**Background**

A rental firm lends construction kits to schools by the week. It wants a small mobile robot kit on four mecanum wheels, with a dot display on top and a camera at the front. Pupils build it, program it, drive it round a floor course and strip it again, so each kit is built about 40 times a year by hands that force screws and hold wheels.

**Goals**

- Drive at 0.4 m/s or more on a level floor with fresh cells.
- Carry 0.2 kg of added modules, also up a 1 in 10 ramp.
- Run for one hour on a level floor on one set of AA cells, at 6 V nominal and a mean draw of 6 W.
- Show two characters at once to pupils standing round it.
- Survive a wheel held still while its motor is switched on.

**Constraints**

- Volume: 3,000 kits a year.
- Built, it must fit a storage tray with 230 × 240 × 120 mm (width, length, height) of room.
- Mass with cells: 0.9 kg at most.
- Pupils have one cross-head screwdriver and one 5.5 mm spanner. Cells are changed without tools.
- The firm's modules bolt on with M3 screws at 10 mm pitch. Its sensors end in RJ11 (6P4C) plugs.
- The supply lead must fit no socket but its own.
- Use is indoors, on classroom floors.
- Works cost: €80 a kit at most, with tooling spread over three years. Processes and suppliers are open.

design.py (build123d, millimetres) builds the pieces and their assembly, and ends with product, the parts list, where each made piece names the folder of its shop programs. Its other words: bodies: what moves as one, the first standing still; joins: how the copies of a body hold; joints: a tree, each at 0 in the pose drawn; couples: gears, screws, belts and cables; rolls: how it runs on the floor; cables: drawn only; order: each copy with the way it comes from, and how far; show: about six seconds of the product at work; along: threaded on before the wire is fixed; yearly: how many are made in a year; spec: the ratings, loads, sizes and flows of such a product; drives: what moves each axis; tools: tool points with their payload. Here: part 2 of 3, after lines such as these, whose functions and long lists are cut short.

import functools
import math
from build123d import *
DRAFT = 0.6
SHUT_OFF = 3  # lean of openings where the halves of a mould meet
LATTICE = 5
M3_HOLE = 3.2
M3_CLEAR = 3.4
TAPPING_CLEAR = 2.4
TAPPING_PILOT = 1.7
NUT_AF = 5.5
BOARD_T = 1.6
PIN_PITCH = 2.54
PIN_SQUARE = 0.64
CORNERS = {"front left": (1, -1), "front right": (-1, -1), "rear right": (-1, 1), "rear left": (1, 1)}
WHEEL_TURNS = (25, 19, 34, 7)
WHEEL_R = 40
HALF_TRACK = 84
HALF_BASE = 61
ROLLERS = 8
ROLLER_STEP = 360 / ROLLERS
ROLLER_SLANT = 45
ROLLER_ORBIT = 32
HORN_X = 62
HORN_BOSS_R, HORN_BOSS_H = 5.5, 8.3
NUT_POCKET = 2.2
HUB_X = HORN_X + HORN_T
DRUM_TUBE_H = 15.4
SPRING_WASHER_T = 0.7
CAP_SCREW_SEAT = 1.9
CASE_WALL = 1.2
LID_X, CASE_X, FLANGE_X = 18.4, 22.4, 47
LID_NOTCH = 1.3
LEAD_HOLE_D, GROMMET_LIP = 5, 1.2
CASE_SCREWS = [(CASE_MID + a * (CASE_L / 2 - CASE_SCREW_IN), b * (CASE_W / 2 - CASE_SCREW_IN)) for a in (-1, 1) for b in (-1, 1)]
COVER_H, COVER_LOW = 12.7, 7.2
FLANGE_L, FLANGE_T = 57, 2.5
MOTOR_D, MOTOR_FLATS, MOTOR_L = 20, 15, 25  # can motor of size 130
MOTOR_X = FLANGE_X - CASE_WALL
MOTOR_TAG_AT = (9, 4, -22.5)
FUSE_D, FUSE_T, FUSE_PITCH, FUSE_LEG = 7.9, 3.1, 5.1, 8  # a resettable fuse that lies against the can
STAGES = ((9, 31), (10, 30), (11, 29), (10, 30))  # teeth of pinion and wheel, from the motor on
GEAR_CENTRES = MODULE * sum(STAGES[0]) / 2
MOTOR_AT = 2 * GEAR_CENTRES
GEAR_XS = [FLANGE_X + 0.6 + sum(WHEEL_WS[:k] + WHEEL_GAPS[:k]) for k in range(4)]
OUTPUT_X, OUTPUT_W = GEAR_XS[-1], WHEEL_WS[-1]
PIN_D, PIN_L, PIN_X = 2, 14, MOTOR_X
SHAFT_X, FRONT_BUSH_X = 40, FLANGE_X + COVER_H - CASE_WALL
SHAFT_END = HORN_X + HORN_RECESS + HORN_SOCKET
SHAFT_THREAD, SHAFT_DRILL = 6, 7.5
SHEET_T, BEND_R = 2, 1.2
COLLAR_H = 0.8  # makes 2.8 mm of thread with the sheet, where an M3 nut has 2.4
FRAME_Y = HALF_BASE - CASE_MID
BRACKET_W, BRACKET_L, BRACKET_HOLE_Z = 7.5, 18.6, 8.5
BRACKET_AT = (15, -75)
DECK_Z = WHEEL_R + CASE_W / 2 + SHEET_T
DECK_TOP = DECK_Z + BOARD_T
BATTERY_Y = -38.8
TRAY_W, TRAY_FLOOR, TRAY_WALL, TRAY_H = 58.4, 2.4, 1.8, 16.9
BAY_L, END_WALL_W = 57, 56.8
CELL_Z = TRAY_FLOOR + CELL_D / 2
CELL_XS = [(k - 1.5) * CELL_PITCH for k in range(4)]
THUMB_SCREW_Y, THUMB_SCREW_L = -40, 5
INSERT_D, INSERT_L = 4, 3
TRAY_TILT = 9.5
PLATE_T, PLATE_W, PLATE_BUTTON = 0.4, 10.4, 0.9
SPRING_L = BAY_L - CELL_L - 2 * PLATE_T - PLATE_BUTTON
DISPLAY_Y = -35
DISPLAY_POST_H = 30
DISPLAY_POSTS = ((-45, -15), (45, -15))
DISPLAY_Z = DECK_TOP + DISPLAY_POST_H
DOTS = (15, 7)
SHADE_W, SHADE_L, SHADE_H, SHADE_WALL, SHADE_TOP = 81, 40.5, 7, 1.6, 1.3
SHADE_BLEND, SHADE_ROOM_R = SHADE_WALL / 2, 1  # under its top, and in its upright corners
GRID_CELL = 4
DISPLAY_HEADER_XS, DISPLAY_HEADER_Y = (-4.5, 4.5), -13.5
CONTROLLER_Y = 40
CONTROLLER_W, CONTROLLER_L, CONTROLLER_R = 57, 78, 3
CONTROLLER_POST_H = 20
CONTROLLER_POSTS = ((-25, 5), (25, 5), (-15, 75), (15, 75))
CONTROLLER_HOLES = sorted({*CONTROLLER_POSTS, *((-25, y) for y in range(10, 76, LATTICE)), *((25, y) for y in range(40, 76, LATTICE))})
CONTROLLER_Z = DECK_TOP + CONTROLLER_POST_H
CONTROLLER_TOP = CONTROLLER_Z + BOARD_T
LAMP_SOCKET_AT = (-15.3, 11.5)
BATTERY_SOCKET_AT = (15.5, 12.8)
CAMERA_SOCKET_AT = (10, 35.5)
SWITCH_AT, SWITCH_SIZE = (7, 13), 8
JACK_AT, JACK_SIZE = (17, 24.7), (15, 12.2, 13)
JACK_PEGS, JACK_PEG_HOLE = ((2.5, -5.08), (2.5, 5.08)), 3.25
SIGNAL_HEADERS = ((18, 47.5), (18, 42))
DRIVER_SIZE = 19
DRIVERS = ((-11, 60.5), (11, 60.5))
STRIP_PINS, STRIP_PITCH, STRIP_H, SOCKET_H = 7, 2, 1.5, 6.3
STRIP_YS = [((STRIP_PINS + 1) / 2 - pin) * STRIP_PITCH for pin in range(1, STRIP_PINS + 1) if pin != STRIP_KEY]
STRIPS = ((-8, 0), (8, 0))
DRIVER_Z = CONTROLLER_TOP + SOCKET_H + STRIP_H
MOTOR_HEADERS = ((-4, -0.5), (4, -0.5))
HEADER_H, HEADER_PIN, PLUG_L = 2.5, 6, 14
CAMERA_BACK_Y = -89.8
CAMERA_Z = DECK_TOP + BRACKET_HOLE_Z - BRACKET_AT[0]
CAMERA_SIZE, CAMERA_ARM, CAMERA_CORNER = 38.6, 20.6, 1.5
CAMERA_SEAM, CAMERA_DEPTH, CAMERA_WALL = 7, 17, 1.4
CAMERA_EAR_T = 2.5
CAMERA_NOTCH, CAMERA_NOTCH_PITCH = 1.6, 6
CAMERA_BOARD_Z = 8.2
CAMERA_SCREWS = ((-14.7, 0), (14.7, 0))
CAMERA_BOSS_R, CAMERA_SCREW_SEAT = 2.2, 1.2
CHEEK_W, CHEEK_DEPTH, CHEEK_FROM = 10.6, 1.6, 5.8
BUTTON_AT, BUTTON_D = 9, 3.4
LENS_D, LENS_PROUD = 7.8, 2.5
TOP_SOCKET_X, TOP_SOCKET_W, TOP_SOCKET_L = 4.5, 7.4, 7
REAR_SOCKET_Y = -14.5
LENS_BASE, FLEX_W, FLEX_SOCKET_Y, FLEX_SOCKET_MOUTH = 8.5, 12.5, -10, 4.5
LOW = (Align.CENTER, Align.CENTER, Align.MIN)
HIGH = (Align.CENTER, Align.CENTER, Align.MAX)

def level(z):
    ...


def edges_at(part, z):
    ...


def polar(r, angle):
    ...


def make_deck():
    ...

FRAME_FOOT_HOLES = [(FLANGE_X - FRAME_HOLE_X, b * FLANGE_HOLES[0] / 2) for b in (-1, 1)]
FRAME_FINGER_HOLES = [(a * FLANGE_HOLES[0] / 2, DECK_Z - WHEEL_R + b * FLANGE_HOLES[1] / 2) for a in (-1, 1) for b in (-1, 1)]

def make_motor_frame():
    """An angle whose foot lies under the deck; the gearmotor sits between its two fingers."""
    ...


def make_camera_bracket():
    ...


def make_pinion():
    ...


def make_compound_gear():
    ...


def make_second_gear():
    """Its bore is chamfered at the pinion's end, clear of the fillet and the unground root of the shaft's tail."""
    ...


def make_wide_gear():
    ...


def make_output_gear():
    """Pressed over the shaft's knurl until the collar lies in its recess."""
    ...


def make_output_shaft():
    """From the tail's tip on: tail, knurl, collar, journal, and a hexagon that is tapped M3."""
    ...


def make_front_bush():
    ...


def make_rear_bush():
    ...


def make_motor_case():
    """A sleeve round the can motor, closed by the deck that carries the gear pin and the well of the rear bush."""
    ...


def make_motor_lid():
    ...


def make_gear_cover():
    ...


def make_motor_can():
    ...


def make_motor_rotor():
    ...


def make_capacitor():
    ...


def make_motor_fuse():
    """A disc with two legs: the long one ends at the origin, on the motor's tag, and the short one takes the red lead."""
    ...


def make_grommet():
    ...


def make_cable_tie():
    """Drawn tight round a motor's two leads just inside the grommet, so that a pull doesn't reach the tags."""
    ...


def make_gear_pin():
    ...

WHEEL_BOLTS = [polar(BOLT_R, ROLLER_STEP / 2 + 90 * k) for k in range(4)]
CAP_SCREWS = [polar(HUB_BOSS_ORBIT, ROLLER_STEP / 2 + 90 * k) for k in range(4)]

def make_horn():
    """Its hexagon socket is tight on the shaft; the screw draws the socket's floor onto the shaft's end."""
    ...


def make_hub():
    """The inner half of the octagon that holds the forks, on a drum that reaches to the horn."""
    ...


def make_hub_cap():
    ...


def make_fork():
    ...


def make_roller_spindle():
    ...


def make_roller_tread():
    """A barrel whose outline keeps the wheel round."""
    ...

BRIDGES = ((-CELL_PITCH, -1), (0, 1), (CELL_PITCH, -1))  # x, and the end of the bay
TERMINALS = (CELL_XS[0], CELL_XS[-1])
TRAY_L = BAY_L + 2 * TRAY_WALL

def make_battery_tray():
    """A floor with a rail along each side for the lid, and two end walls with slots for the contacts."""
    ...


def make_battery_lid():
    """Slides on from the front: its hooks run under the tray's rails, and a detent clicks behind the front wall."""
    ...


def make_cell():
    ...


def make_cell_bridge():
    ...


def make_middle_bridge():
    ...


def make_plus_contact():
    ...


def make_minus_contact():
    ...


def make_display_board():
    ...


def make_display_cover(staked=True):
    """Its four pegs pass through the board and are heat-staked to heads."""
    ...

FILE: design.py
def make_light_grid():
    """A cell round each LED, which makes its dot square."""
    height = SHADE_H - SHADE_TOP - 0.15
    with BuildPart() as grid:
        with BuildSketch():
            RectangleRounded(SHADE_W - 2 * SHADE_WALL - 0.3, SHADE_L - 2 * SHADE_WALL - 0.3, SHADE_ROOM_R)
        extrude(amount=height, taper=1)
        fillet(edges_at(grid, height), SHADE_BLEND)
        with BuildSketch(level(height)):
            with GridLocations(LATTICE, LATTICE, *DOTS):
                Rectangle(GRID_CELL, GRID_CELL)
        extrude(amount=height, dir=(0, 0, -1), taper=1, mode=Mode.SUBTRACT)
    return grid.part


def make_controller_board():
    with BuildPart() as board:
        with BuildSketch():
            RectangleRounded(CONTROLLER_W, CONTROLLER_L, CONTROLLER_R)
            with Locations(*((x, y - CONTROLLER_Y) for x, y in CONTROLLER_HOLES)):
                Circle(M3_HOLE / 2, mode=Mode.SUBTRACT)
            with Locations((JACK_AT[0], JACK_AT[1] - CONTROLLER_Y)), Locations(*JACK_PEGS):
                Circle(JACK_PEG_HOLE / 2, mode=Mode.SUBTRACT)
        extrude(amount=BOARD_T)
    return board.part


def make_driver_board():
    with BuildPart() as board:
        with BuildSketch():
            RectangleRounded(DRIVER_SIZE, DRIVER_SIZE, 1)
        extrude(amount=BOARD_T)
    return board.part


# ---------------------------------------------------------------- camera

def cross_outline(inset=0.0):
    size, arm = CAMERA_SIZE - 2 * inset, CAMERA_ARM - 2 * inset
    with BuildSketch() as cross:
        Rectangle(size, arm)
        Rectangle(arm, size)
        corners = cross.vertices().sort_by_distance((0, 0, 0))
        chamfer(corners[:4], CAMERA_CORNER + inset / 2)
        fillet(cross.vertices().sort_by_distance((0, 0, 0))[-8:], max(1 - inset / 3, 0.5))
    return cross.sketch


def cheeks(more=0.0):
    with BuildSketch() as slots:
        with GridLocations(2 * CHEEK_FROM + CAMERA_SIZE, 0, 2, 1):
            SlotOverall(CAMERA_SIZE + 2 * more, CHEEK_W + 2 * more)
    return slots.sketch


def socket_notch():
    with BuildPart() as notch:
        with BuildSketch(level(CAMERA_DEPTH - CAMERA_SEAM)):
            with Locations((TOP_SOCKET_X, CAMERA_SIZE / 2)):
                Rectangle(TOP_SOCKET_W + 1.2, 2 * (TOP_SOCKET_L + 0.6))
        extrude(amount=CAMERA_DEPTH - CAMERA_SEAM, dir=(0, 0, -1), taper=SHUT_OFF)
    return notch.part


def service_slot():
    with BuildPart() as slot:
        with Locations((-3.8, CAMERA_SIZE / 2, 0)):
            Box(9.4, 4, 1.6, align=LOW)
    return slot.part


def make_camera_front():
    outside, room, hollows, pads = cross_outline(), cross_outline(CAMERA_WALL), cheeks(), cheeks(1.1)
    openings = [socket_notch(), service_slot()]
    depth = CAMERA_DEPTH - CAMERA_SEAM
    inner, board_top = depth - CAMERA_WALL, CAMERA_BOARD_Z + BOARD_T - CAMERA_SEAM
    with BuildPart() as front:
        extrude(outside, amount=depth, taper=DRAFT)
        chamfer(front.edges().group_by(Axis.Z)[-1], 0.5)
        with BuildPart(mode=Mode.SUBTRACT):
            extrude(room, amount=inner, taper=DRAFT)
            with BuildSketch(level(inner - CHEEK_DEPTH)):
                add(pads)
            extrude(amount=CHEEK_DEPTH, mode=Mode.SUBTRACT)
        with BuildSketch(level(depth - CHEEK_DEPTH)):
            add(hollows)
        extrude(amount=CHEEK_DEPTH, mode=Mode.SUBTRACT)
        with BuildSketch(level(depth - 0.5)):
            for angle in (45, -45):
                Rectangle(CAMERA_SIZE, 1, rotation=angle)
        extrude(amount=0.5, mode=Mode.SUBTRACT)
        with Locations((0, 0, board_top)), Locations(*CAMERA_SCREWS):  # screw bosses
            Cone(CAMERA_BOSS_R - 0.2, CAMERA_BOSS_R - 0.1, inner - CHEEK_DEPTH - board_top, align=LOW)
            Cylinder(TAPPING_PILOT / 2, inner - CHEEK_DEPTH - board_top + 0.7, align=LOW, mode=Mode.SUBTRACT)
        with BuildSketch(level(inner - CHEEK_DEPTH - 1)):
            Circle(LENS_D / 2 + 0.2)
            with GridLocations(2 * BUTTON_AT, 0, 2, 1):
                Circle(BUTTON_D / 2 + 0.2)
            with Locations((0, 6.2)):
                Circle(0.6)
        extrude(amount=depth, mode=Mode.SUBTRACT)
        add(openings, mode=Mode.SUBTRACT)
    return front.part


def make_camera_back():
    outside, room = cross_outline(-0.05), cross_outline(CAMERA_WALL + 0.05)
    with BuildPart() as back:
        with BuildSketch():
            RectangleRounded(CAMERA_SIZE + 0.1, CAMERA_SIZE + 0.1, 3.5)
            with GridLocations(2 * BRACKET_AT[0], 2 * BRACKET_AT[0], 2, 2):
                Circle(M3_CLEAR / 2, mode=Mode.SUBTRACT)
        extrude(amount=CAMERA_EAR_T)
        with BuildSketch(level(CAMERA_EAR_T)):
            add(outside)
        extrude(amount=CAMERA_SEAM - CAMERA_EAR_T, taper=DRAFT)
        with BuildSketch(level(CAMERA_SEAM)):
            add(room)
        extrude(amount=CAMERA_SEAM - CAMERA_EAR_T, dir=(0, 0, -1), taper=DRAFT, mode=Mode.SUBTRACT)
        with PolarLocations(CAMERA_SIZE / 2, 4), GridLocations(0, CAMERA_NOTCH_PITCH, 1, 3):
            Box(3, CAMERA_NOTCH, 1.6, align=LOW, mode=Mode.SUBTRACT)
        with Locations(*CAMERA_SCREWS):  # pillars that carry the board
            with Locations((0, 0, CAMERA_EAR_T)):
                Cone(CAMERA_BOSS_R + 0.1, CAMERA_BOSS_R, CAMERA_BOARD_Z - CAMERA_EAR_T, align=LOW)
            Cylinder(TAPPING_CLEAR / 2, CAMERA_BOARD_Z, align=LOW, mode=Mode.SUBTRACT)
            Cylinder(2.3, CAMERA_SCREW_SEAT, align=LOW, mode=Mode.SUBTRACT)
        with Locations((0, REAR_SOCKET_Y)):  # window for the rear socket
            Box(10.6, 5.2, CAMERA_EAR_T, align=LOW, mode=Mode.SUBTRACT)
    return back.part


CAMERA_BOARD_INSET = CAMERA_WALL + 0.3


def make_camera_board():
    outline = cross_outline(CAMERA_BOARD_INSET)
    with BuildPart() as board:
        with BuildSketch():
            add(outline)
            with Locations(*CAMERA_SCREWS):
                Circle(TAPPING_CLEAR / 2, mode=Mode.SUBTRACT)
        extrude(amount=BOARD_T)
    return board.part


def make_lens_module():
    height = CAMERA_DEPTH + LENS_PROUD - CAMERA_BOARD_Z - BOARD_T
    with BuildPart() as module:
        Box(LENS_BASE, LENS_BASE, 3.8, align=LOW)
        with Locations((0, FLEX_SOCKET_Y + FLEX_SOCKET_MOUTH, 0.6)):  # its flex, as far as the mouth of the board's socket
            Box(FLEX_W, 2, 0.3, align=(Align.CENTER, Align.MIN, Align.MIN))
        Cylinder(LENS_D / 2, height, align=LOW)
        chamfer(module.edges().group_by(Axis.Z)[-1], 0.4)
        with Locations((0, 0, height)):
            Cone(2, 2.9, 0.9, align=HIGH, mode=Mode.SUBTRACT)
        with Locations((0, 0, height - 2.4)):
            Sphere(2)
    return module.part


def make_camera_button():
    with BuildPart() as button:
        Box(6, 6, 3.5, align=LOW)
        Cylinder(BUTTON_D / 2, 6.5, align=LOW)
        chamfer(button.edges().group_by(Axis.Z)[-1], 0.2)
    return button.part


# ---------------------------------------------------------------- connectors (2.54 and 2.0 pin strips, JST XH and PH)

def make_driver_socket():
    with BuildPart() as socket:
        Box(STRIP_PITCH, STRIP_PINS * STRIP_PITCH + 0.4, SOCKET_H, align=LOW)
        with Locations(*((0, y, SOCKET_H) for y in STRIP_YS)):
            Box(0.5, 0.5, 4.5, align=HIGH, mode=Mode.SUBTRACT)
    return socket.part


def make_driver_strip():
    with BuildPart() as strip:
        Box(STRIP_PITCH, STRIP_PINS * STRIP_PITCH, STRIP_H, align=LOW)
        with Locations(*((0, y) for y in STRIP_YS)):
            Box(0.5, 0.5, 4, align=HIGH)
    return strip.part


def make_motor_header():
    """The body of an angled header with two rows of two pins; its face is at y = 0."""
    with BuildPart() as header:
        Box(2 * PIN_PITCH, HEADER_H, 2 * PIN_PITCH, align=(Align.CENTER, Align.MAX, Align.MIN))
        with Locations(Plane.XZ), Locations((0, PIN_PITCH)), GridLocations(PIN_PITCH, PIN_PITCH, 2, 2):
            Box(PIN_SQUARE, PIN_SQUARE, 2 * HEADER_H, mode=Mode.SUBTRACT)
    return header.part


def header_pin(row):
    height, back, half = (row + 0.5) * PIN_PITCH, -4 - row * PIN_PITCH, PIN_SQUARE / 2
    with BuildPart() as pin:
        with BuildSketch(Plane.YZ) as side:
            Polygon((back - half, 0), (back + half, 0), (back + half, height - half), (HEADER_PIN, height - half), (HEADER_PIN, height + half), (back - half, height + half), align=None)
            fillet(side.vertices().sort_by_distance((back - half, height + half, 0))[0], 0.9)
        extrude(amount=half, both=True)
    return pin.part


def make_lower_pin():
    return header_pin(0)


def make_upper_pin():
    return header_pin(1)


def crimp_plug(pins, length=PLUG_L):
    with BuildPart() as plug:
        Box(pins * PIN_PITCH, PIN_PITCH - 0.04, length, align=LOW)
        with GridLocations(PIN_PITCH, 0, pins, 1):
            Box(PIN_SQUARE, PIN_SQUARE, HEADER_PIN + 0.5, align=LOW, mode=Mode.SUBTRACT)
            with Locations((0, 0, length)):
                Box(1.7, 1.7, 3, align=HIGH, mode=Mode.SUBTRACT)
    return plug.part


def make_motor_plug():
    return crimp_plug(2)


XH = (2, 2.5, 7.4, 5.8, 7)  # pins, pitch, length, width, height
XH_BATTERY = (3, 2.5, 9.9, 5.8, 7)  # three ways, the middle one empty, so that the battery's plug fits neither the lamp socket nor the camera's outlet
XH_SIDE = (2, 2.5, TOP_SOCKET_W, 6.1, TOP_SOCKET_L)
PH = (4, 2, 9.9, 4.5, 6)
PH_SIGNAL = (3, 2, 7.9, 4.5, 6)  # too small for the battery's plug
PH_SIDE = (3, 2, 7.9, 4.8, 7.6)
SHROUD_WALL, SHROUD_FLOOR = 0.7, 1.6


def shroud(pins, pitch, length, width, height):
    with BuildPart() as socket:
        Box(length, width, height, align=LOW)
        with Locations((0, 0, SHROUD_FLOOR)):
            Box(length - 2 * SHROUD_WALL, width - 2 * SHROUD_WALL, height, align=LOW, mode=Mode.SUBTRACT)
        with Locations((0, -width / 2, height)), GridLocations((pins - 1) * pitch + 0.6, 0, 2, 1):
            Box(1, 2, height / 2, align=HIGH, mode=Mode.SUBTRACT)
        with GridLocations(pitch, 0, pins, 1):
            Box(0.6, 0.6, height - 1, align=LOW)
    return socket.part


def shroud_plug(pins, pitch, length, width, height):
    with BuildPart() as plug:
        Box(length - 2 * SHROUD_WALL, width - 2 * SHROUD_WALL, height, align=LOW)
        with Locations((0, -width / 2 + 0.5, height)), GridLocations((pins - 1) * pitch + 0.6, 0, 2, 1):
            Box(0.8, 0.8, height / 2 + SHROUD_FLOOR - 0.2, align=HIGH)
        with GridLocations(pitch, 0, pins, 1):
            Box(0.6, 0.6, height - 2, align=LOW, mode=Mode.SUBTRACT)
    return plug.part


def make_lamp_socket():
    return shroud(*XH)


def make_battery_socket():
    return shroud(*XH_BATTERY)


def make_outlet_socket():
    """The side-entry kind, which lies on its back."""
    return shroud(*XH_SIDE)


def make_power_plug():
    return shroud_plug(*XH_BATTERY)


def make_sensor_jack():
    """RJ11 (6P4C, IEC 60603-7), its mouth to +x and the plug's latch next to the board."""
    length = JACK_SIZE[0]
    with BuildPart() as jack:
        Box(*JACK_SIZE, align=LOW)
        chamfer(jack.edges().group_by(Axis.Z)[-1].filter_by(Axis.X), 0.4)
        with BuildSketch(Plane.YZ.offset(length / 2)):
            for width, height, z in ((9.85, 6.85, 8.2), (6.2, 3, 4.9), (4, 3, 3.3)):
                with Locations((0, z)):
                    Rectangle(width, height)
        extrude(amount=-11.5, mode=Mode.SUBTRACT)
        with Locations(*JACK_PEGS):  # pegs that take a plug's push
            Cylinder(JACK_PEG_HOLE / 2 - 0.08, BOARD_T + 1, align=HIGH)
    return jack.part


def make_power_switch():
    with BuildPart() as switch:
        Box(SWITCH_SIZE, SWITCH_SIZE, 8, align=LOW)
        chamfer(switch.edges().filter_by(Axis.Z), 0.5)
        Box(4.4, 4.4, 9.2, align=LOW)
        Box(3, 2.4, 11, align=LOW)
    return switch.part


def make_camera_socket():
    return shroud(*PH)


def make_camera_plug():
    return shroud_plug(*PH)


def make_signal_header():
    return shroud(*PH_SIGNAL)


def make_display_header():
    """The side-entry kind, which lies on its back under the display."""
    return shroud(*PH_SIDE)


def make_signal_plug():
    return shroud_plug(*PH_SIGNAL)


def make_display_plug():
    return shroud_plug(*PH_SIGNAL)


# ---------------------------------------------------------------- fasteners

def screw(d, length, head_d, head_h, rim_h, point=0.0):
    """A round-headed screw with a cross recess."""
    tip = point or 0.12 * d
    with BuildPart() as part:
        with BuildSketch(Plane.XZ):
            with BuildLine():
                Polyline((0.2 * head_d, head_h), (0, head_h), (0, -length), (0.2 if point else d / 2 - tip, -length), (d / 2, tip - length), (d / 2, 0), (head_d / 2, 0), (head_d / 2, rim_h))
                RadiusArc((0.2 * head_d, head_h), (head_d / 2, rim_h), 0.6 * head_d)
            make_face()
        revolve(axis=Axis.Z)
        for plane in (Plane.XZ, Plane.YZ):
            with BuildSketch(plane):
                Polygon((-0.15 * d, 0.3 * head_h), (0.15 * d, 0.3 * head_h), (0.52 * d, head_h), (-0.52 * d, head_h), align=None)
            extrude(amount=0.11 * d, both=True, mode=Mode.SUBTRACT)
    return part.part


def make_truss_screw(length):
    return screw(3, length, 6.9, 1.9, 0.4)


def make_wheel_screw():
    """A pan head screw with a captive spring washer; the washer bears on z = 0."""
    plain = screw(3, 20, 5.5, 2, 0.9)
    with BuildPart() as part:
        with Locations((0, 0, SPRING_WASHER_T)):
            add(plain)
        Cylinder(2.65, SPRING_WASHER_T, align=LOW)
    return part.part


def make_tapping_screw(length):
    return screw(2.2, length, 4.2, 1.8, 1, point=1.8)


def make_thumb_screw():
    """DIN 464, M3: a knurled head on a shank, whose face bears on z = 0."""
    with BuildPart() as part:
        with Locations((0, 0, 5)):
            Cylinder(6, 2.5, align=LOW)
        Cylinder(1.5, THUMB_SCREW_L, align=HIGH)
        chamfer(part.edges().filter_by(GeomType.CIRCLE).group_by(Axis.Z)[0] + part.edges().filter_by(GeomType.CIRCLE).group_by(Axis.Z)[-1], 0.3)
        Cylinder(3, 5, align=LOW)
    return part.part


def make_insert():
    with BuildPart() as insert:
        Cylinder(INSERT_D / 2, INSERT_L, align=HIGH)
        Hole(1.5)
    return insert.part


def hexagon_bar(across, height):
    with BuildPart() as bar:
        Cylinder(across * 0.59, height, align=LOW)
        chamfer(bar.edges().filter_by(GeomType.CIRCLE), 0.4)
        with BuildSketch():
            RegularPolygon(across / 2, 6, major_radius=False)
        extrude(amount=height, mode=Mode.INTERSECT)
    return bar.part


def make_nut():
    blank = hexagon_bar(NUT_AF, 2.4)
    with BuildPart() as nut:
        add(blank)
        Hole(1.5)
    return nut.part


def make_lock_nut():
    blank = hexagon_bar(NUT_AF, 2.4)
    with BuildPart() as nut:
        add(blank)
        Cylinder(2.6, 4, align=LOW)
        fillet(nut.edges().group_by(Axis.Z)[-1], 0.5)
        Hole(1.5)
    return nut.part


POST_THREAD = 8


def make_post(height):
    blank = hexagon_bar(NUT_AF, height)
    with BuildPart() as post:
        add(blank)
        with Locations((0, 0, 0), (0, 0, height - POST_THREAD)):
            Cylinder(1.5, POST_THREAD, align=LOW, mode=Mode.SUBTRACT)
    return post.part


# ---------------------------------------------------------------- places

OVER = Rot(180, 0, 0)
AXLES = [Location(Plane((0, sy * HALF_BASE, WHEEL_R), x_dir=(0, -sy, 0), z_dir=(sx, 0, 0))) for sx, sy in CORNERS.values()]
HANDS = [-sx * sy for sx, sy in CORNERS.values()]
WHEELS = [axle * Rot(0, 0, turn) for axle, turn in zip(AXLES, WHEEL_TURNS)]
ROLLER_PLACES = [wheel * Rot(0, 0, k * ROLLER_STEP) * Location(Plane((ROLLER_ORBIT, 0, HALF_TRACK), x_dir=(0, *polar(1, 90 - hand * ROLLER_SLANT)), z_dir=(1, 0, 0)))
                 for wheel, hand in zip(WHEELS, HANDS) for k in range(ROLLERS)]
FRAMES = [Pos(sx * FLANGE_X, sy * FRAME_Y, DECK_Z) * Rot(0, 0, 90 + 90 * sx) * OVER for sx, sy in CORNERS.values()]


def meshed(turn, stage):
    """The turn of the pinion that drives this stage, when the output gear has the given turn."""
    for k in reversed(range(stage, len(STAGES))):
        (small, large), toward = STAGES[k], 180 * (k == 2)  # the third stage points back to the output shaft
        turn = (toward + 180 + 180 / small - large / small * (turn - toward)) % 360
    return turn


GEAR_PLACES = [[axle * Pos(GEAR_CENTRES * (1 - k % 2), 0, GEAR_XS[k]) * Rot(0, 0, meshed(turn, k + 1)) for k in range(3)] for axle, turn in zip(AXLES, WHEEL_TURNS)]
MOTORS = [axle * Pos(MOTOR_AT, 0, MOTOR_X) for axle in AXLES]
ROTORS = [motor * Rot(0, 0, meshed(turn, 0)) for motor, turn in zip(MOTORS, WHEEL_TURNS)]
FUSE_AT = (MOTOR_AT - MOTOR_D / 2 - FUSE_T / 2, MOTOR_TAG_AT[1], MOTOR_X + MOTOR_TAG_AT[2] + 1)
BATTERY = Pos(0, BATTERY_Y, DECK_TOP)
CAMERA = Location(Plane((0, CAMERA_BACK_Y, CAMERA_Z), x_dir=(1, 0, 0), z_dir=(0, -1, 0)))
DISPLAY = Pos(0, DISPLAY_Y, DISPLAY_Z)
BACKWARD = Rot(-90, 0, 0)
MOTOR_HEADER_PLACES = [Pos(x + dx, y + dy, DRIVER_Z + BOARD_T) for x, y in DRIVERS for dx, dy in MOTOR_HEADERS]
MOTOR_PLUGS = [header * Pos(0, 0, (1.5 - k % 2) * PIN_PITCH) * BACKWARD for k, header in enumerate(MOTOR_HEADER_PLACES)]
SIGNAL_HEADER_PLACES = [*(Pos(x, y, CONTROLLER_TOP) for x, y in SIGNAL_HEADERS), *(Pos(x, DISPLAY_HEADER_Y, DISPLAY_Z - PH_SIDE[3] / 2) * BACKWARD for x in DISPLAY_HEADER_XS)]
SIGNAL_PLUGS = [header * Pos(0, 0, SHROUD_FLOOR + (k > 1) * (PH_SIDE[4] - PH_SIGNAL[4])) for k, header in enumerate(SIGNAL_HEADER_PLACES)]
BATTERY_SOCKET = Pos(*BATTERY_SOCKET_AT, CONTROLLER_TOP) * Rot(0, 0, 90)
CAMERA_SOCKETS = [CAMERA * Pos(0, REAR_SOCKET_Y, CAMERA_BOARD_Z) * OVER, Pos(*CAMERA_SOCKET_AT, CONTROLLER_Z) * OVER]


def bay_end(x, end):
    return BATTERY * Pos(x, end * BAY_L / 2, CELL_Z) * Rot(0, 0, 90 - 90 * end) * Rot(90, 0, 0)


# ---------------------------------------------------------------- wiring

WIRE_D = 1.2


def spot(place, x=0.0, y=0.0, z=0.0):
    return (place * Pos(x, y, z)).position


def wire(colour, points, start, end, d=WIRE_D):
    """A wire on the chassis through these points, which leaves along start and arrives along end."""
    points = [Vector(p) for p in points]
    ways = [start, *((b - a).normalized() + (c - b).normalized() for a, b, c in zip(points, points[1:], points[2:])), end]
    return {"d": d, "finish": f"{colour} plastic",
            "through": [["chassis", [round(v, 2) for v in p], [round(v, 3) for v in Vector(way).normalized()]] for p, way in zip(points, ways)]}


def into(plug):
    return spot(plug) - spot(plug, z=1)


def plug_end(plug, x, depth=PLUG_L, sunk=2.5):
    return [spot(plug, x, 0, depth + 2), spot(plug, x, 0, depth - sunk)]


# From each motor's tag and fuse out through its lid, back under the deck, and up over the rear edge to its plug.
MOTOR_LEADS = [
    (3, [(11, -56, 40), (13.5, -35, 41), (10, 45, 44), (12, 70, 43), (19, 83, 46), (21, 85, 58), (19.5, 86, 73), (16, 83.5, 83)]),
    (0, [(-11, -56, 40), (-13.5, -35, 41), (-5, 45, 42), (3, 72, 41), (15, 88, 46), (13, 93, 60), (-3, 95, 73), (-12, 93, 85), (-15, 85, 88)]),
    (1, [(-11, 62, 40), (-4, 72, 44), (8, 82, 45), (12, 87, 56), (2, 89, 70), (-4.5, 87, 80), (-6.5, 82, 84)]),
    (2, [(12, 61.5, 39.5), (8.5, 66, 39), (13, 77, 41), (16.5, 83, 49), (17.5, 84, 62), (15.5, 86, 76), (11, 86, 84.5), (7.5, 82, 87.5)]),
]
# From the controller's two headers round its left edge, forward beneath it, and in an arch ahead of the main switch to the display.
DISPLAY_LEADS = [
    (0, 2, [(19.5, 48, 90), (25.5, 48, 94.5), (33, 48, 91.5), (35, 47, 84), (32, 42, 72), (24, 32, 66), (17, 14, 64), (18.5, 2, 65), (26, -2.5, 72), (28.5, -1, 82), (23.5, 0, 92.5), (16.5, 1, 98), (9.5, 2.5, 98), (1.5, 4.5, 92), (-3.5, 6.5, 85.5)]),
    (1, 3, [(19.5, 42.5, 88.5), (25.5, 42.8, 92), (32.5, 43.5, 89), (35, 42.5, 82), (31.5, 35.5, 71.5), (22, 27, 68), (12.5, 12, 67), (13.5, 1, 67.5), (21, -2.5, 73), (24, -1.5, 81.5), (22, -0.5, 88.5), (17.5, 1, 94), (12, 2, 94), (7.5, 3.8, 90), (5.5, 5.3, 85.8)]),
]
# Each battery lead lies in a loop under the controller, which lets the tray out.
BATTERY_LEADS = [
    ("red", 0, -1, [(-19, 0, 62), (-16, 14, 56), (-13, 28, 55), (-6, 31, 55), (-2, 20, 55), (0, 4, 58), (7, -3.5, 65), (12.5, -3.5, 74), (14, -1.5, 84), (15, 2.5, 90), (15.5, 8, 90)]),
    ("black", 1, 1, [(20, -2, 62), (19, 10, 56), (18, 26, 55), (11, 30, 55), (5, 20, 55), (5, 5, 57), (11, -3.5, 62), (16.5, -4, 72), (17.5, -2, 83), (17.5, 4, 90.5), (16.5, 12.5, 90.5)]),
]
CAMERA_LEAD = [(0, -76, 32.5), (-8, -60, 33), (-13.5, -40, 36), (-7, -10, 45), (-2, 20, 47), (-4, 68, 43.5), (-6, 81.5, 48.5), (-4, 83, 58.5), (1, 71, 65), (7, 47, 55.5), (9.5, 38.5, 58.5)]


def all_wires():
    wires = []
    for axle, (header, way) in zip(AXLES, MOTOR_LEADS):
        plug, (tag_x, tag_y, tag_z) = MOTOR_PLUGS[header], MOTOR_TAG_AT
        for colour, a in (("dark red", 1), ("black", -1)):
            loop = [(tag_x / 2 + u, -2.8 - 0.45 * u, 28.5 + v) for u, v in (polar(tag_x / 2, angle) for angle in range(0, 181, 45))]
            from_tag = [(tag_x, -tag_y - 0.8, MOTOR_X + tag_z), *loop]
            from_fuse = [(FUSE_AT[0] - 0.9, FUSE_AT[1] - FUSE_PITCH, FUSE_AT[2] + 2.2), (4.8, 0, 28.8), (1.2, 0.65, 28.6)]
            inside = [*(from_fuse if a > 0 else from_tag), *((0, a * 0.65, x) for x in (25, 21, 17.5))]
            points = [*(spot(axle, *p) for p in inside), *(Vector(p) + Vector(a * 0.6, 0, a * 0.4) for p in way), *plug_end(plug, a * PIN_PITCH / 2)]
            wires.append(wire(colour, points, points[1] - points[0], into(plug)))
    for first, last, way in DISPLAY_LEADS:
        start, end = SIGNAL_PLUGS[first], SIGNAL_PLUGS[last]
        for colour, a in (("yellow", -1), ("red", 0), ("black", 1)):
            points = [*plug_end(start, a * PH_SIGNAL[1], PH_SIGNAL[4], 0)[::-1], *(Vector(p) + Vector(a * 0.5, a * 1.1, -a * 0.4) for p in way), *plug_end(end, a * PH_SIGNAL[1], PH_SIGNAL[4], 0)]
            wires.append(wire(colour, points, -into(start), into(end)))
    for colour, terminal, a, way in BATTERY_LEADS:
        tag = spot(BATTERY, TERMINALS[terminal], BAY_L / 2, TRAY_H - 3)
        points = [tag, tag + Vector(0, 3, 0), *way, *(spot(BATTERY_SOCKET, a * XH_BATTERY[1], 0, z) for z in (11, SHROUD_FLOOR + XH_BATTERY[4]))]
        wires.append(wire(colour, points, (0, 1, 0), (0, 0, -1), d=1.4))
    ends = [spot(socket, z=SHROUD_FLOOR + PH[4]) for socket in CAMERA_SOCKETS]
    wires.append(wire("black", [ends[0], *CAMERA_LEAD, ends[1]], (0, 1, 0), (0, 0, 1), d=2.6))
    return wires


if __name__ == "__main__":
    frame, bracket = make_motor_frame(), make_camera_bracket()
    case, lid, cover, can, rotor, capacitor = make_motor_case(), make_motor_lid(), make_gear_cover(), make_motor_can(), make_motor_rotor(), make_capacitor()
    pinion, compound, second, wide, output, pin = make_pinion(), make_compound_gear(), make_second_gear(), make_wide_gear(), make_output_gear(), make_gear_pin()
    shaft, front_bush, rear_bush, fuse, grommet, tie = make_output_shaft(), make_front_bush(), make_rear_bush(), make_motor_fuse(), make_grommet(), make_cable_tie()
    horn, hub, cap, fork, spindle, tread = make_horn(), make_hub(), make_hub_cap(), make_fork(), make_roller_spindle(), make_roller_tread()
    short_screw, long_screw, wheel_screw = make_truss_screw(6), make_truss_screw(8), make_wheel_screw()
    case_screw, small_screw, camera_screw = make_tapping_screw(33), make_tapping_screw(6.5), make_tapping_screw(13)
    nut, lock_nut, tall_post, post = make_nut(), make_lock_nut(), make_post(DISPLAY_POST_H), make_post(CONTROLLER_POST_H)
    cell, bridge, driver, socket, strip = make_cell(), make_cell_bridge(), make_driver_board(), make_driver_socket(), make_driver_strip()
    motor_header, lower_pin, upper_pin, motor_plug = make_motor_header(), make_lower_pin(), make_upper_pin(), make_motor_plug()
    signal_header, display_header, signal_plug, display_plug = make_signal_header(), make_display_header(), make_signal_plug(), make_display_plug()
    camera_socket, camera_plug = make_camera_socket(), make_camera_plug()
    assembly = Compound(children=[
        Pos(0, 0, DECK_Z) * make_deck(),  # Deck-1
        *[at * frame for at in FRAMES],  # Motor frame
        *[at * Pos(x, y, -BOARD_T) * OVER * short_screw for at in FRAMES for x, y in FRAME_FOOT_HOLES],  # Frame screw
        *[at * Pos(-FLANGE_T, y, z) * Rot(0, -90, 0) * long_screw for at in FRAMES for y, z in FRAME_FINGER_HOLES],  # Flange screw
        *[at * Pos(0, 0, CASE_X) * case for at in AXLES],  # Motor case
        *[at * Pos(0, 0, LID_X) * lid for at in AXLES],  # Motor lid
        *[at * Pos(0, 0, LID_X) * grommet for at in AXLES],  # Grommet
        *[at * Pos(0, 0, LID_X + CASE_WALL + GROMMET_LIP) * tie for at in AXLES],  # Cable tie
        *[at * Pos(0, 0, FLANGE_X) * cover for at in AXLES],  # Gear cover
        *[at * Pos(x, y, LID_X + LID_NOTCH) * OVER * case_screw for at in AXLES for x, y in CASE_SCREWS],  # Case screw
        *[at * can for at in MOTORS],  # Motor can
        *[at * rotor for at in ROTORS],  # Motor rotor
        *[at * Pos(MOTOR_TAG_AT[0] - MOTOR_AT - 3, 0, MOTOR_TAG_AT[2]) * capacitor for at in MOTORS],  # Suppression capacitor
        *[at * Pos(*FUSE_AT) * fuse for at in AXLES],  # Motor fuse
        *[at * Pos(0, 0, GEAR_XS[0] - MOTOR_X) * pinion for at in ROTORS],  # Pinion
        *[at * Pos(GEAR_CENTRES, 0, PIN_X) * pin for at in AXLES],  # Gear pin
        *[at * Pos(0, 0, SHAFT_X) * rear_bush for at in AXLES],  # Rear bush
        *[at * Pos(0, 0, FRONT_BUSH_X) * front_bush for at in AXLES],  # Front bush
        *[places[0] * compound for places in GEAR_PLACES],  # Compound gear
        *[places[1] * second for places in GEAR_PLACES],  # Second gear
        *[places[2] * wide for places in GEAR_PLACES],  # Wide gear
        *[at * Pos(0, 0, OUTPUT_X) * output for at in WHEELS],  # Output gear
        *[at * Pos(0, 0, SHAFT_X) * shaft for at in WHEELS],  # Output shaft
        *[at * Pos(0, 0, HORN_X) * horn for at in WHEELS],  # Horn

        *[at * Pos(0, 0, HORN_X + HORN_BOSS_H) * short_screw for at in WHEELS],  # Horn screw
        *[at * Pos(0, 0, HUB_X) * hub for at in WHEELS],  # Hub
        *[at * Pos(0, 0, HALF_TRACK) * cap for at in WHEELS],  # Hub cap
        *[at * Pos(x, y, HALF_TRACK + CAP_SCREW_SEAT) * small_screw for at in WHEELS for x, y in CAP_SCREWS],  # Hub screw
        *[at * Pos(x, y, HUB_X + DRUM_TUBE_H) * wheel_screw for at in WHEELS for x, y in WHEEL_BOLTS],  # Wheel screw
        *[at * Pos(x, y, HORN_X + NUT_POCKET) * Rot(0, 0, math.degrees(math.atan2(y, x)) + 30) * OVER * nut for at in WHEELS for x, y in WHEEL_BOLTS],  # Wheel nut
        *[at * fork for at in ROLLER_PLACES],  # Roller fork
        *[at * Rot(0, 90, 0) * spindle for at in ROLLER_PLACES],  # Roller spindle
        *[at * Rot(0, 90, 0) * tread for at in ROLLER_PLACES],  # Roller tread
        BATTERY * make_battery_tray(),  # Battery tray-1
        BATTERY * make_battery_lid(),  # Battery lid-1
        Pos(0, THUMB_SCREW_Y, DECK_TOP) * OVER * make_insert(),  # Tray insert-1
        Pos(0, THUMB_SCREW_Y, DECK_Z) * OVER * make_thumb_screw(),  # Thumb screw-1
        *[bay_end(x, end) * bridge for x, end in BRIDGES[::2]],  # Cell bridge
        bay_end(*BRIDGES[1]) * make_middle_bridge(),  # Middle bridge-1
        bay_end(TERMINALS[0], 1) * make_plus_contact(),  # Plus contact-1
        bay_end(TERMINALS[1], 1) * make_minus_contact(),  # Minus contact-1
        *[bay_end(x, end) * Pos(0, 0, PLATE_T + SPRING_L) * cell for x, end in zip(CELL_XS, (-1, 1, -1, 1))],  # Cell
        *[Pos(x, y, DECK_TOP) * post for x, y in CONTROLLER_POSTS],  # Controller post
        *[Pos(x, y, DECK_TOP) * tall_post for x, y in DISPLAY_POSTS],  # Display post
        *[Pos(x, y, DECK_Z) * OVER * long_screw for x, y in (*CONTROLLER_POSTS, *DISPLAY_POSTS)],  # Post screw
        *[Pos(x, y, z + BOARD_T) * long_screw for posts, z in ((CONTROLLER_POSTS, CONTROLLER_Z), (DISPLAY_POSTS, DISPLAY_Z)) for x, y in posts],  # Board screw
        Pos(0, CONTROLLER_Y, CONTROLLER_Z) * make_controller_board(),  # Controller board-1
        Pos(*LAMP_SOCKET_AT, CONTROLLER_TOP) * make_lamp_socket(),  # Lamp socket-1
        Pos(*SWITCH_AT, CONTROLLER_TOP) * make_power_switch(),  # Power switch-1
        Pos(*JACK_AT, CONTROLLER_TOP) * make_sensor_jack(),  # Sensor jack-1
        BATTERY_SOCKET * make_battery_socket(),  # Battery socket-1
        BATTERY_SOCKET * Pos(0, 0, SHROUD_FLOOR) * make_power_plug(),  # Battery plug-1
        *[Pos(x + dx, y + dy, CONTROLLER_TOP) * socket for x, y in DRIVERS for dx, dy in STRIPS],  # Driver socket
        *[Pos(x + dx, y + dy, DRIVER_Z - STRIP_H) * strip for x, y in DRIVERS for dx, dy in STRIPS],  # Driver strip
        *[Pos(x, y, DRIVER_Z) * driver for x, y in DRIVERS],  # Driver board
        *[at * motor_header for at in MOTOR_HEADER_PLACES],  # Motor header
        *[at * Pos(a * PIN_PITCH / 2, 0, 0) * lower_pin for at in MOTOR_HEADER_PLACES for a in (-1, 1)],  # Lower header pin
        *[at * Pos(a * PIN_PITCH / 2, 0, 0) * upper_pin for at in MOTOR_HEADER_PLACES for a in (-1, 1)],  # Upper header pin
        *[at * motor_plug for at in MOTOR_PLUGS],  # Motor plug
        *[at * signal_header for at in SIGNAL_HEADER_PLACES[:2]],  # Signal header
        *[at * display_header for at in SIGNAL_HEADER_PLACES[2:]],  # Display header
        *[at * signal_plug for at in SIGNAL_PLUGS[:2]],  # Signal plug
        *[at * display_plug for at in SIGNAL_PLUGS[2:]],  # Display plug
        DISPLAY * make_display_board(),  # Display board-1
        DISPLAY * Pos(0, 0, BOARD_T) * make_light_grid(),  # Light grid-1
        DISPLAY * Pos(0, 0, BOARD_T) * make_display_cover(),  # Display cover-1
        *[Pos(a * BRACKET_AT[0], CAMERA_BACK_Y, DECK_TOP) * Rot(0, 0, 90) * bracket for a in (-1, 1)],  # Camera bracket
        *[Pos(a * BRACKET_AT[0], BRACKET_AT[1], DECK_Z) * OVER * long_screw for a in (-1, 1)],  # Bracket screw
        *[Pos(a * BRACKET_AT[0], BRACKET_AT[1], DECK_TOP + SHEET_T) * lock_nut for a in (-1, 1)],  # Bracket nut
        *[CAMERA * Pos(a * BRACKET_AT[0], BRACKET_AT[0], CAMERA_EAR_T) * short_screw for a in (-1, 1)],  # Ear screw
        CAMERA * make_camera_back(),  # Camera back-1
        CAMERA * Pos(0, 0, CAMERA_SEAM) * make_camera_front(),  # Camera front-1
        CAMERA * Pos(0, 0, CAMERA_BOARD_Z) * make_camera_board(),  # Camera board-1
        CAMERA * Pos(0, 0, CAMERA_BOARD_Z + BOARD_T) * make_lens_module(),  # Lens module-1
        CAMERA * Pos(BUTTON_AT, 0, CAMERA_BOARD_Z + BOARD_T) * make_camera_button(),  # Camera button-1
        CAMERA * Pos(TOP_SOCKET_X, CAMERA_SIZE / 2 - TOP_SOCKET_L, CAMERA_BOARD_Z + BOARD_T + XH_SIDE[3] / 2) * BACKWARD * make_outlet_socket(),  # Outlet socket-1
        *[CAMERA * Pos(x, y, CAMERA_SCREW_SEAT) * OVER * camera_screw for x, y in CAMERA_SCREWS],  # Camera screw
        *[at * camera_socket for at in CAMERA_SOCKETS],  # Camera socket
        *[at * Pos(0, 0, SHROUD_FLOOR) * camera_plug for at in CAMERA_SOCKETS],  # Camera plug
    ])


# ---------------------------------------------------------------- product

def nth(name, group, each=1):
    """The copies of a piece that belong to one group, when each group has so many."""
    return [f"{name}-{group * each + k + 1}" for k in range(each)]


def made(name, material, finish, **more):
    return {name: {"folder": name.lower().replace(" ", "_"), "material": material, "finish": finish, **more}}


def bought(name, what, finish, material, grams, **more):
    return {name: {"bought": what, "finish": finish, "material": material, "grams": grams, **more}}


def thread(male, start, end):
    return {"male": male, "d": 3, "pitch": 0.5, "from": list(start), "to": list(end)}


def truss(name, length):
    return bought(name, f"truss head screw M3x{length}, cross recess, JIS B 1111, with a nylon locking patch", "nickel", "steel", round(0.36 + 0.045 * length, 2), threads=[thread(True, (0, 0, 0), (0, 0, -length))])


def spacer(name, height, material, finish, grams):
    ends = [thread(False, (0, 0, 0), (0, 0, POST_THREAD)), thread(False, (0, 0, height), (0, 0, height - POST_THREAD))]
    return bought(name, f"hexagon spacer M3 x {height}, {material}, {NUT_AF} across flats, tapped at both ends", finish, material, grams, threads=ends)


def put(copies, way, travel=30):
    return {"put": copies, "from": [round(v, 4) for v in way], "travel": travel}


def along(place, x=0, y=0, z=1):
    return spot(place, x, y, z) - spot(place)


UP, DOWN, AHEAD, BEHIND = (0, 0, 1), (0, 0, -1), (0, -1, 0), (0, 1, 0)
CONTROLLER_FITTINGS = ("Lamp socket-1", "Battery socket-1", "Power switch-1", "Sensor jack-1")
CONTACTS = [*nth("Cell bridge", 0, 2), "Middle bridge-1", "Plus contact-1", "Minus contact-1"]
GEARS = ("first gear", "second gear", "third gear")
bodies, joints, couples, joins, order, drives = {"chassis": []}, [], [], [], [put(["Deck-1"], UP)], []
wheel_steps = []

for i, (corner, axle) in enumerate(zip(CORNERS, AXLES)):
    wheel, out, n = f"{corner} wheel", along(axle), i + 1
    gears, forks = [f"Compound gear-{n}", f"Second gear-{n}", f"Wide gear-{n}"], nth("Roller fork", i, ROLLERS)
    bodies[wheel] = [f"Output shaft-{n}", f"Output gear-{n}", f"Horn-{n}", f"Horn screw-{n}", f"Hub-{n}", f"Hub cap-{n}", *nth("Hub screw", i, 4), *nth("Wheel screw", i, 4), *nth("Wheel nut", i, 4), *forks]
    bodies[f"{corner} rotor"] = [f"Motor rotor-{n}", f"Pinion-{n}"]
    bodies.update({f"{corner} {name}": [copy] for name, copy in zip(GEARS, gears)})
    train = [(wheel, f"Output gear-{n}", WHEELS[i] * Pos(0, 0, FLANGE_X + COVER_H)), *((f"{corner} {GEARS[k]}", gears[k], GEAR_PLACES[i][k]) for k in (2, 1, 0)), (f"{corner} rotor", f"Pinion-{n}", MOTORS[i])]
    joints += [{"name": name, "type": "hinge", "on": "chassis", "moves": name, "at": list(spot(at)), "axis": [1, 0, 0]} for name, _, at in train]
    couples += [{"follows": fast[0], "drive": slow[0], "ratio": -large / small, "between": [fast[1], slow[1]]} for slow, fast, (small, large) in zip(train, train[1:], STAGES[::-1])]
    # Through 81.7 to 1 at 70 %, greased, on fresh cells of 0.65 ohm; winding, bridge and fuse have 8.2 ohm.
    # Rated: 0.9 mN m at 0.33 A. Peak: 2.2 mN m at the 0.66 A of a held wheel (0.10 N m each if all four are held).
    # Speed: 110 rpm on a level floor; the motors' catalogue speed on a stiff 6 V would give 880 degrees a second, and at the rated torque they give 380.
    drives.append({"joint": wheel, "by": [f"Motor can-{n}", f"Motor rotor-{n}"], "rated": 0.05, "peak": 0.12, "speed": 660, "brake": False})
    joins += [[f"Pinion-{n}", f"Motor rotor-{n}", "press"], [f"Suppression capacitor-{n}", f"Motor can-{n}", "solder"], [f"Motor fuse-{n}", f"Motor can-{n}", "solder"],
              [f"Grommet-{n}", f"Motor lid-{n}", "snap"], [f"Gear pin-{n}", f"Motor case-{n}", "press"], [f"Rear bush-{n}", f"Motor case-{n}", "press"],
              [f"Front bush-{n}", f"Gear cover-{n}", "press"], [f"Output gear-{n}", f"Output shaft-{n}", "press"], [f"Horn-{n}", f"Output shaft-{n}", "press"]]
    # Teeth, pin, tail and collar get 0.3 g of plastic-safe PAO and PTFE grease before the cover goes on
    order += [
        {"group": f"{corner} motor", "steps": [put([f"Motor can-{n}", f"Motor rotor-{n}"], out), put([f"Suppression capacitor-{n}"], -out), put([f"Motor fuse-{n}"], along(axle, -1, 0, 1))]},
        {"group": f"{corner} output", "steps": [put([f"Output shaft-{n}"], out), put([f"Output gear-{n}"], -out)]},
        {"group": f"{corner} cover", "steps": [put([f"Gear cover-{n}"], out), put([f"Front bush-{n}"], -out)]},
        {"group": f"{corner} gearmotor", "steps": [
            put([f"Motor case-{n}"], out), put([f"Rear bush-{n}"], out), put([f"@{corner} motor"], -out, 40), put([f"Pinion-{n}"], out),
            put([f"Gear pin-{n}"], out), *(put([gear], out) for gear in gears), put([f"@{corner} output"], out), put([f"@{corner} cover"], out),
            {"put": [f"Cable tie-{n}"], "in_place": "tied"}, put([f"Motor lid-{n}"], -out), put([f"Grommet-{n}"], -out), put(nth("Case screw", i, 4), -out, 40)]},
        put([f"Motor frame-{n}"], DOWN), put(nth("Frame screw", i, 2), UP), put([f"@{corner} gearmotor"], DOWN, 40), put(nth("Flange screw", i, 4), out)]
    roller_steps, fork_steps = [], []
    for k, fork_copy in enumerate(forks):
        name, at, m = f"{corner} roller {k + 1}", ROLLER_PLACES[i * ROLLERS + k], i * ROLLERS + k + 1
        bodies[name] = [f"Roller spindle-{m}", f"Roller tread-{m}"]
        joints.append({"name": name, "type": "hinge", "on": wheel, "moves": name, "at": list(spot(at)), "axis": list(along(at, 1, 0, 0))})
        joins += [[f"Roller tread-{m}", f"Roller spindle-{m}", "overmould"], [f"Roller spindle-{m}", fork_copy, "snap"]]
        wheel_steps.append({"group": name, "steps": [put([f"Roller spindle-{m}"], UP), put([f"Roller tread-{m}"], UP)]})
        fork_steps.append({"put": [fork_copy], "path": [list(out * 4), list(along(at, z=25))]})
        roller_steps.append(put([f"@{name}"], along(at), 20))
    wheel_steps += [
        {"group": wheel, "steps": [
            put([f"Hub-{n}"], out), *fork_steps, put([f"Hub cap-{n}"], out), put(nth("Hub screw", i, 4), out), *roller_steps,
            put([f"Horn-{n}"], -out), put(nth("Wheel nut", i, 4), -out), put(nth("Wheel screw", i, 4), out, 40)]},
        put([f"@{wheel}"], out, 40), put([f"Horn screw-{n}"], out, 50)]

# Plugs and pin strips hold by their contacts' springs, the JST plugs also by a catch
for i in range(len(DRIVERS)):
    board = f"Driver board-{i + 1}"
    joins += [[copy, board, "solder"] for copy in (*nth("Driver strip", i, 2), *nth("Lower header pin", i, 4), *nth("Upper header pin", i, 4))]
for i in range(4):
    joins += [[f"Driver socket-{i + 1}", "Controller board-1", "solder"], [f"Driver strip-{i + 1}", f"Driver socket-{i + 1}", "press"],
              *([f"Motor plug-{i + 1}", pin, "press"] for pin in nth("Lower header pin" if i % 2 else "Upper header pin", i, 2))]
for i in (1, 2):
    joins += [[f"Signal header-{i}", "Controller board-1", "solder"], [f"Display header-{i}", "Display board-1", "solder"], [f"Signal plug-{i}", f"Signal header-{i}", "press"],
              [f"Display plug-{i}", f"Display header-{i}", "press"], [f"Camera plug-{i}", f"Camera socket-{i}", "press"]]
joins += [[copy, "Controller board-1", "solder"] for copy in (*CONTROLLER_FITTINGS, "Camera socket-2")]
joins += [[copy, "Camera board-1", "solder"] for copy in ("Camera button-1", "Outlet socket-1", "Camera socket-1")]
joins += [["Lens module-1", "Camera board-1", "glue"], ["Tray insert-1", "Battery tray-1", "press"], *([copy, "Battery tray-1", "snap"] for copy in CONTACTS)]
joins += [["Battery plug-1", "Battery socket-1", "press"], ["Display cover-1", "Display board-1", "stake"], ["Battery lid-1", "Battery tray-1", "snap"]]

order += [
    put(nth("Camera bracket", 0, 2), UP), put(nth("Bracket screw", 0, 2), DOWN), put(nth("Bracket nut", 0, 2), UP),
    {"group": "camera board", "steps": [put(["Camera board-1"], AHEAD), put(["Lens module-1", "Camera button-1", "Outlet socket-1"], AHEAD), put(["Camera socket-1"], BEHIND)]},
    {"group": "camera", "steps": [put(["Camera back-1"], AHEAD), put(["@camera board"], AHEAD), put(["Camera front-1"], AHEAD), put(nth("Camera screw", 0, 2), BEHIND), put(["Camera plug-1"], BEHIND)]},
    put(["@camera"], AHEAD), put(nth("Ear screw", 0, 2), AHEAD),
    put([*nth("Controller post", 0, 4), *nth("Display post", 0, 2)], UP), put(nth("Post screw", 0, 6), DOWN),
    {"group": "controller", "steps": [put(["Controller board-1"], UP), put([*nth("Driver socket", 0, 4), *nth("Signal header", 0, 2), *CONTROLLER_FITTINGS], UP),
                                      put(["Camera socket-2"], DOWN), put(["Camera plug-2"], DOWN)]},
    put(["@controller"], UP), put(nth("Board screw", 0, 4), UP)]
for i in range(len(DRIVERS)):
    headers = [put([f"Motor header-{k + 1}", *nth("Lower header pin", k, 2), *nth("Upper header pin", k, 2)], UP) for k in (2 * i, 2 * i + 1)]
    order += [{"group": f"driver {i + 1}", "steps": [put([f"Driver board-{i + 1}"], UP), put(nth("Driver strip", i, 2), DOWN), *headers]}, put([f"@driver {i + 1}"], UP)]
order += [
    put(nth("Motor plug", 0, 4), BEHIND), put(nth("Signal plug", 0, 2), UP),
    {"group": "display", "steps": [put(["Display board-1"], UP), put(nth("Display header", 0, 2), DOWN), put(["Light grid-1"], UP), put(["Display cover-1"], UP), put(nth("Display plug", 0, 2), BEHIND)]},
    put(["@display"], UP), put(nth("Board screw", 2, 2), UP), *wheel_steps,
    {"group": "battery", "steps": [put(["Battery tray-1"], UP), put(["Tray insert-1"], DOWN), put(CONTACTS, UP), *(put([cell], UP) for cell in nth("Cell", 0, 4))]},
    {**put(["@battery"], (0, *polar(1, 180 - TRAY_TILT)), 110), "turn": {"at": list(spot(BATTERY, y=TRAY_L / 2)), "axis": [-1, 0, 0], "angle": TRAY_TILT}},
    put(["Thumb screw-1"], DOWN), put(["Battery lid-1"], AHEAD, 110), put(["Battery plug-1"], UP)]

CAN_MOTOR = "brushed DC can motor 130, 20 x 15 x 25, 2 mm shaft with a flat, 6 V, 12000 rpm and 0.12 A free, 3 mN m and 0.85 A stalled"
ANGLED_HEADER = "angled pin header 2 x 2, 2.54 mm, 3 A"
TAPPED = SHEET_T + COLLAR_H


product = {
    "name": "Mecanum wheel mobile robot kit",
    "yearly": 3000,
    "pieces": {
        **made("Deck", "FR4", "black plastic"),
        **made("Motor frame", "steel DC01", "nickel", threads=[*(thread(False, (x, y, 0), (x, y, TAPPED)) for x, y in FRAME_FOOT_HOLES), *(thread(False, (0, y, z), (TAPPED, y, z)) for y, z in FRAME_FINGER_HOLES)]),
        **made("Camera bracket", "steel DC01", "nickel", threads=[thread(False, (0, 0, BRACKET_HOLE_Z), (TAPPED, 0, BRACKET_HOLE_Z))]),
        **made("Motor case", "ABS", "black plastic"),
        **made("Motor lid", "ABS", "black plastic"),
        **made("Gear cover", "PA6", "black plastic"),
        **made("Pinion", "acetal (POM)", "white plastic"),
        **made("Compound gear", "acetal (POM)", "white plastic"),
        **made("Second gear", "acetal (POM)", "white plastic"),
        **made("Wide gear", "acetal (POM)", "white plastic"),
        **made("Output gear", "acetal (POM)", "white plastic"),
        **made("Output shaft", "cold-heading steel C10C", "nickel", threads=[thread(False, (0, 0, SHAFT_END - SHAFT_X), (0, 0, SHAFT_END - SHAFT_X - SHAFT_THREAD))]),
        **made("Horn", "acetal (POM)", "white plastic"),
        **made("Hub", "ABS", "#23272f plastic"),
        **made("Hub cap", "ABS", "#23272f plastic"),
        **made("Roller fork", "PA6", "#39404d plastic"),
        **made("Roller spindle", "acetal (POM)", "#d2d6de plastic"),
        **made("Roller tread", "TPE", "#0578ac plastic"),
        **made("Battery tray", "ABS", "black plastic"),
        **made("Battery lid", "ABS", "black plastic"),
        **made("Display board", "FR4", "black plastic"),
        **made("Light grid", "ABS", "#a9abbd plastic"),
        **made("Display cover", "PC", "frosted clear plastic", set=True),
        **made("Controller board", "FR4", "black plastic"),
        **made("Driver board", "FR4", "black plastic"),
        **made("Camera front", "ABS", "black plastic"),
        **made("Camera back", "ABS", "black plastic"),
        **made("Camera board", "FR4", "black plastic"),
        **bought("Motor can", CAN_MOTOR, "zinc steel", "steel", 11),
        **bought("Motor rotor", CAN_MOTOR, "copper", "steel", 6),
        **bought("Suppression capacitor", "ceramic disc capacitor 100 nF 50 V", "orange plastic", "ceramic", 0.1),
        **bought("Motor fuse", "resettable PTC fuse MF-R050, 60 V; holds 0.5 A cold, trips at 0.55 A when 70 C warm", "yellow plastic", "PA6", 0.3),
        **bought("Front bush", "sintered bronze bush 6 x 8 x 4, oil-filled", "bronze", "sintered bronze", 0.6),
        **bought("Rear bush", "sintered bronze bush 3 x 5 x 4, oil-filled", "bronze", "sintered bronze", 0.35),
        **bought("Grommet", "rubber grommet, bore 3, for a 5 mm hole in a 1.2 mm wall", "black rubber", "rubber", 0.1),
        **bought("Cable tie", "cable tie 2.5 mm, cut short", "black plastic", "PA6", 0.1),
        **bought("Cell", "alkaline cell AA (LR6), 1.5 V 2 Ah", "#b8742c plastic", "steel", 23),
        **bought("Cell bridge", "AA battery contact, snap-in, dual: button on the left, cone spring of 9 mm free length on the right", "nickel", "spring steel", 1.3),
        **bought("Middle bridge", "AA battery contact, snap-in, dual: cone spring of 9 mm free length on the left, button on the right", "nickel", "spring steel", 1.3),
        **bought("Plus contact", "AA battery contact, snap-in: button, with solder tag", "nickel", "spring steel", 0.6),
        **bought("Minus contact", "AA battery contact, snap-in: cone spring of 9 mm free length, with solder tag", "nickel", "spring steel", 0.7),
        **bought("Lens module", "camera module OV2640 with lens, 2 MP, 8.5 x 8.5, self-adhesive back, 24-way flex at 0.5 mm; 3.3, 2.8 and 1.2 V, 60 mA", "black plastic", "ABS", 1),
        **bought("Camera button", "tactile push button 6 x 6 x 6.5, 12 V 50 mA", "black plastic", "PA6", 0.3),
        **bought("Power switch", "latching push switch 8 x 8, two poles, six pins, 30 V 0.1 A; it works the gates of the main transistors", "black plastic", "PA6", 0.7),
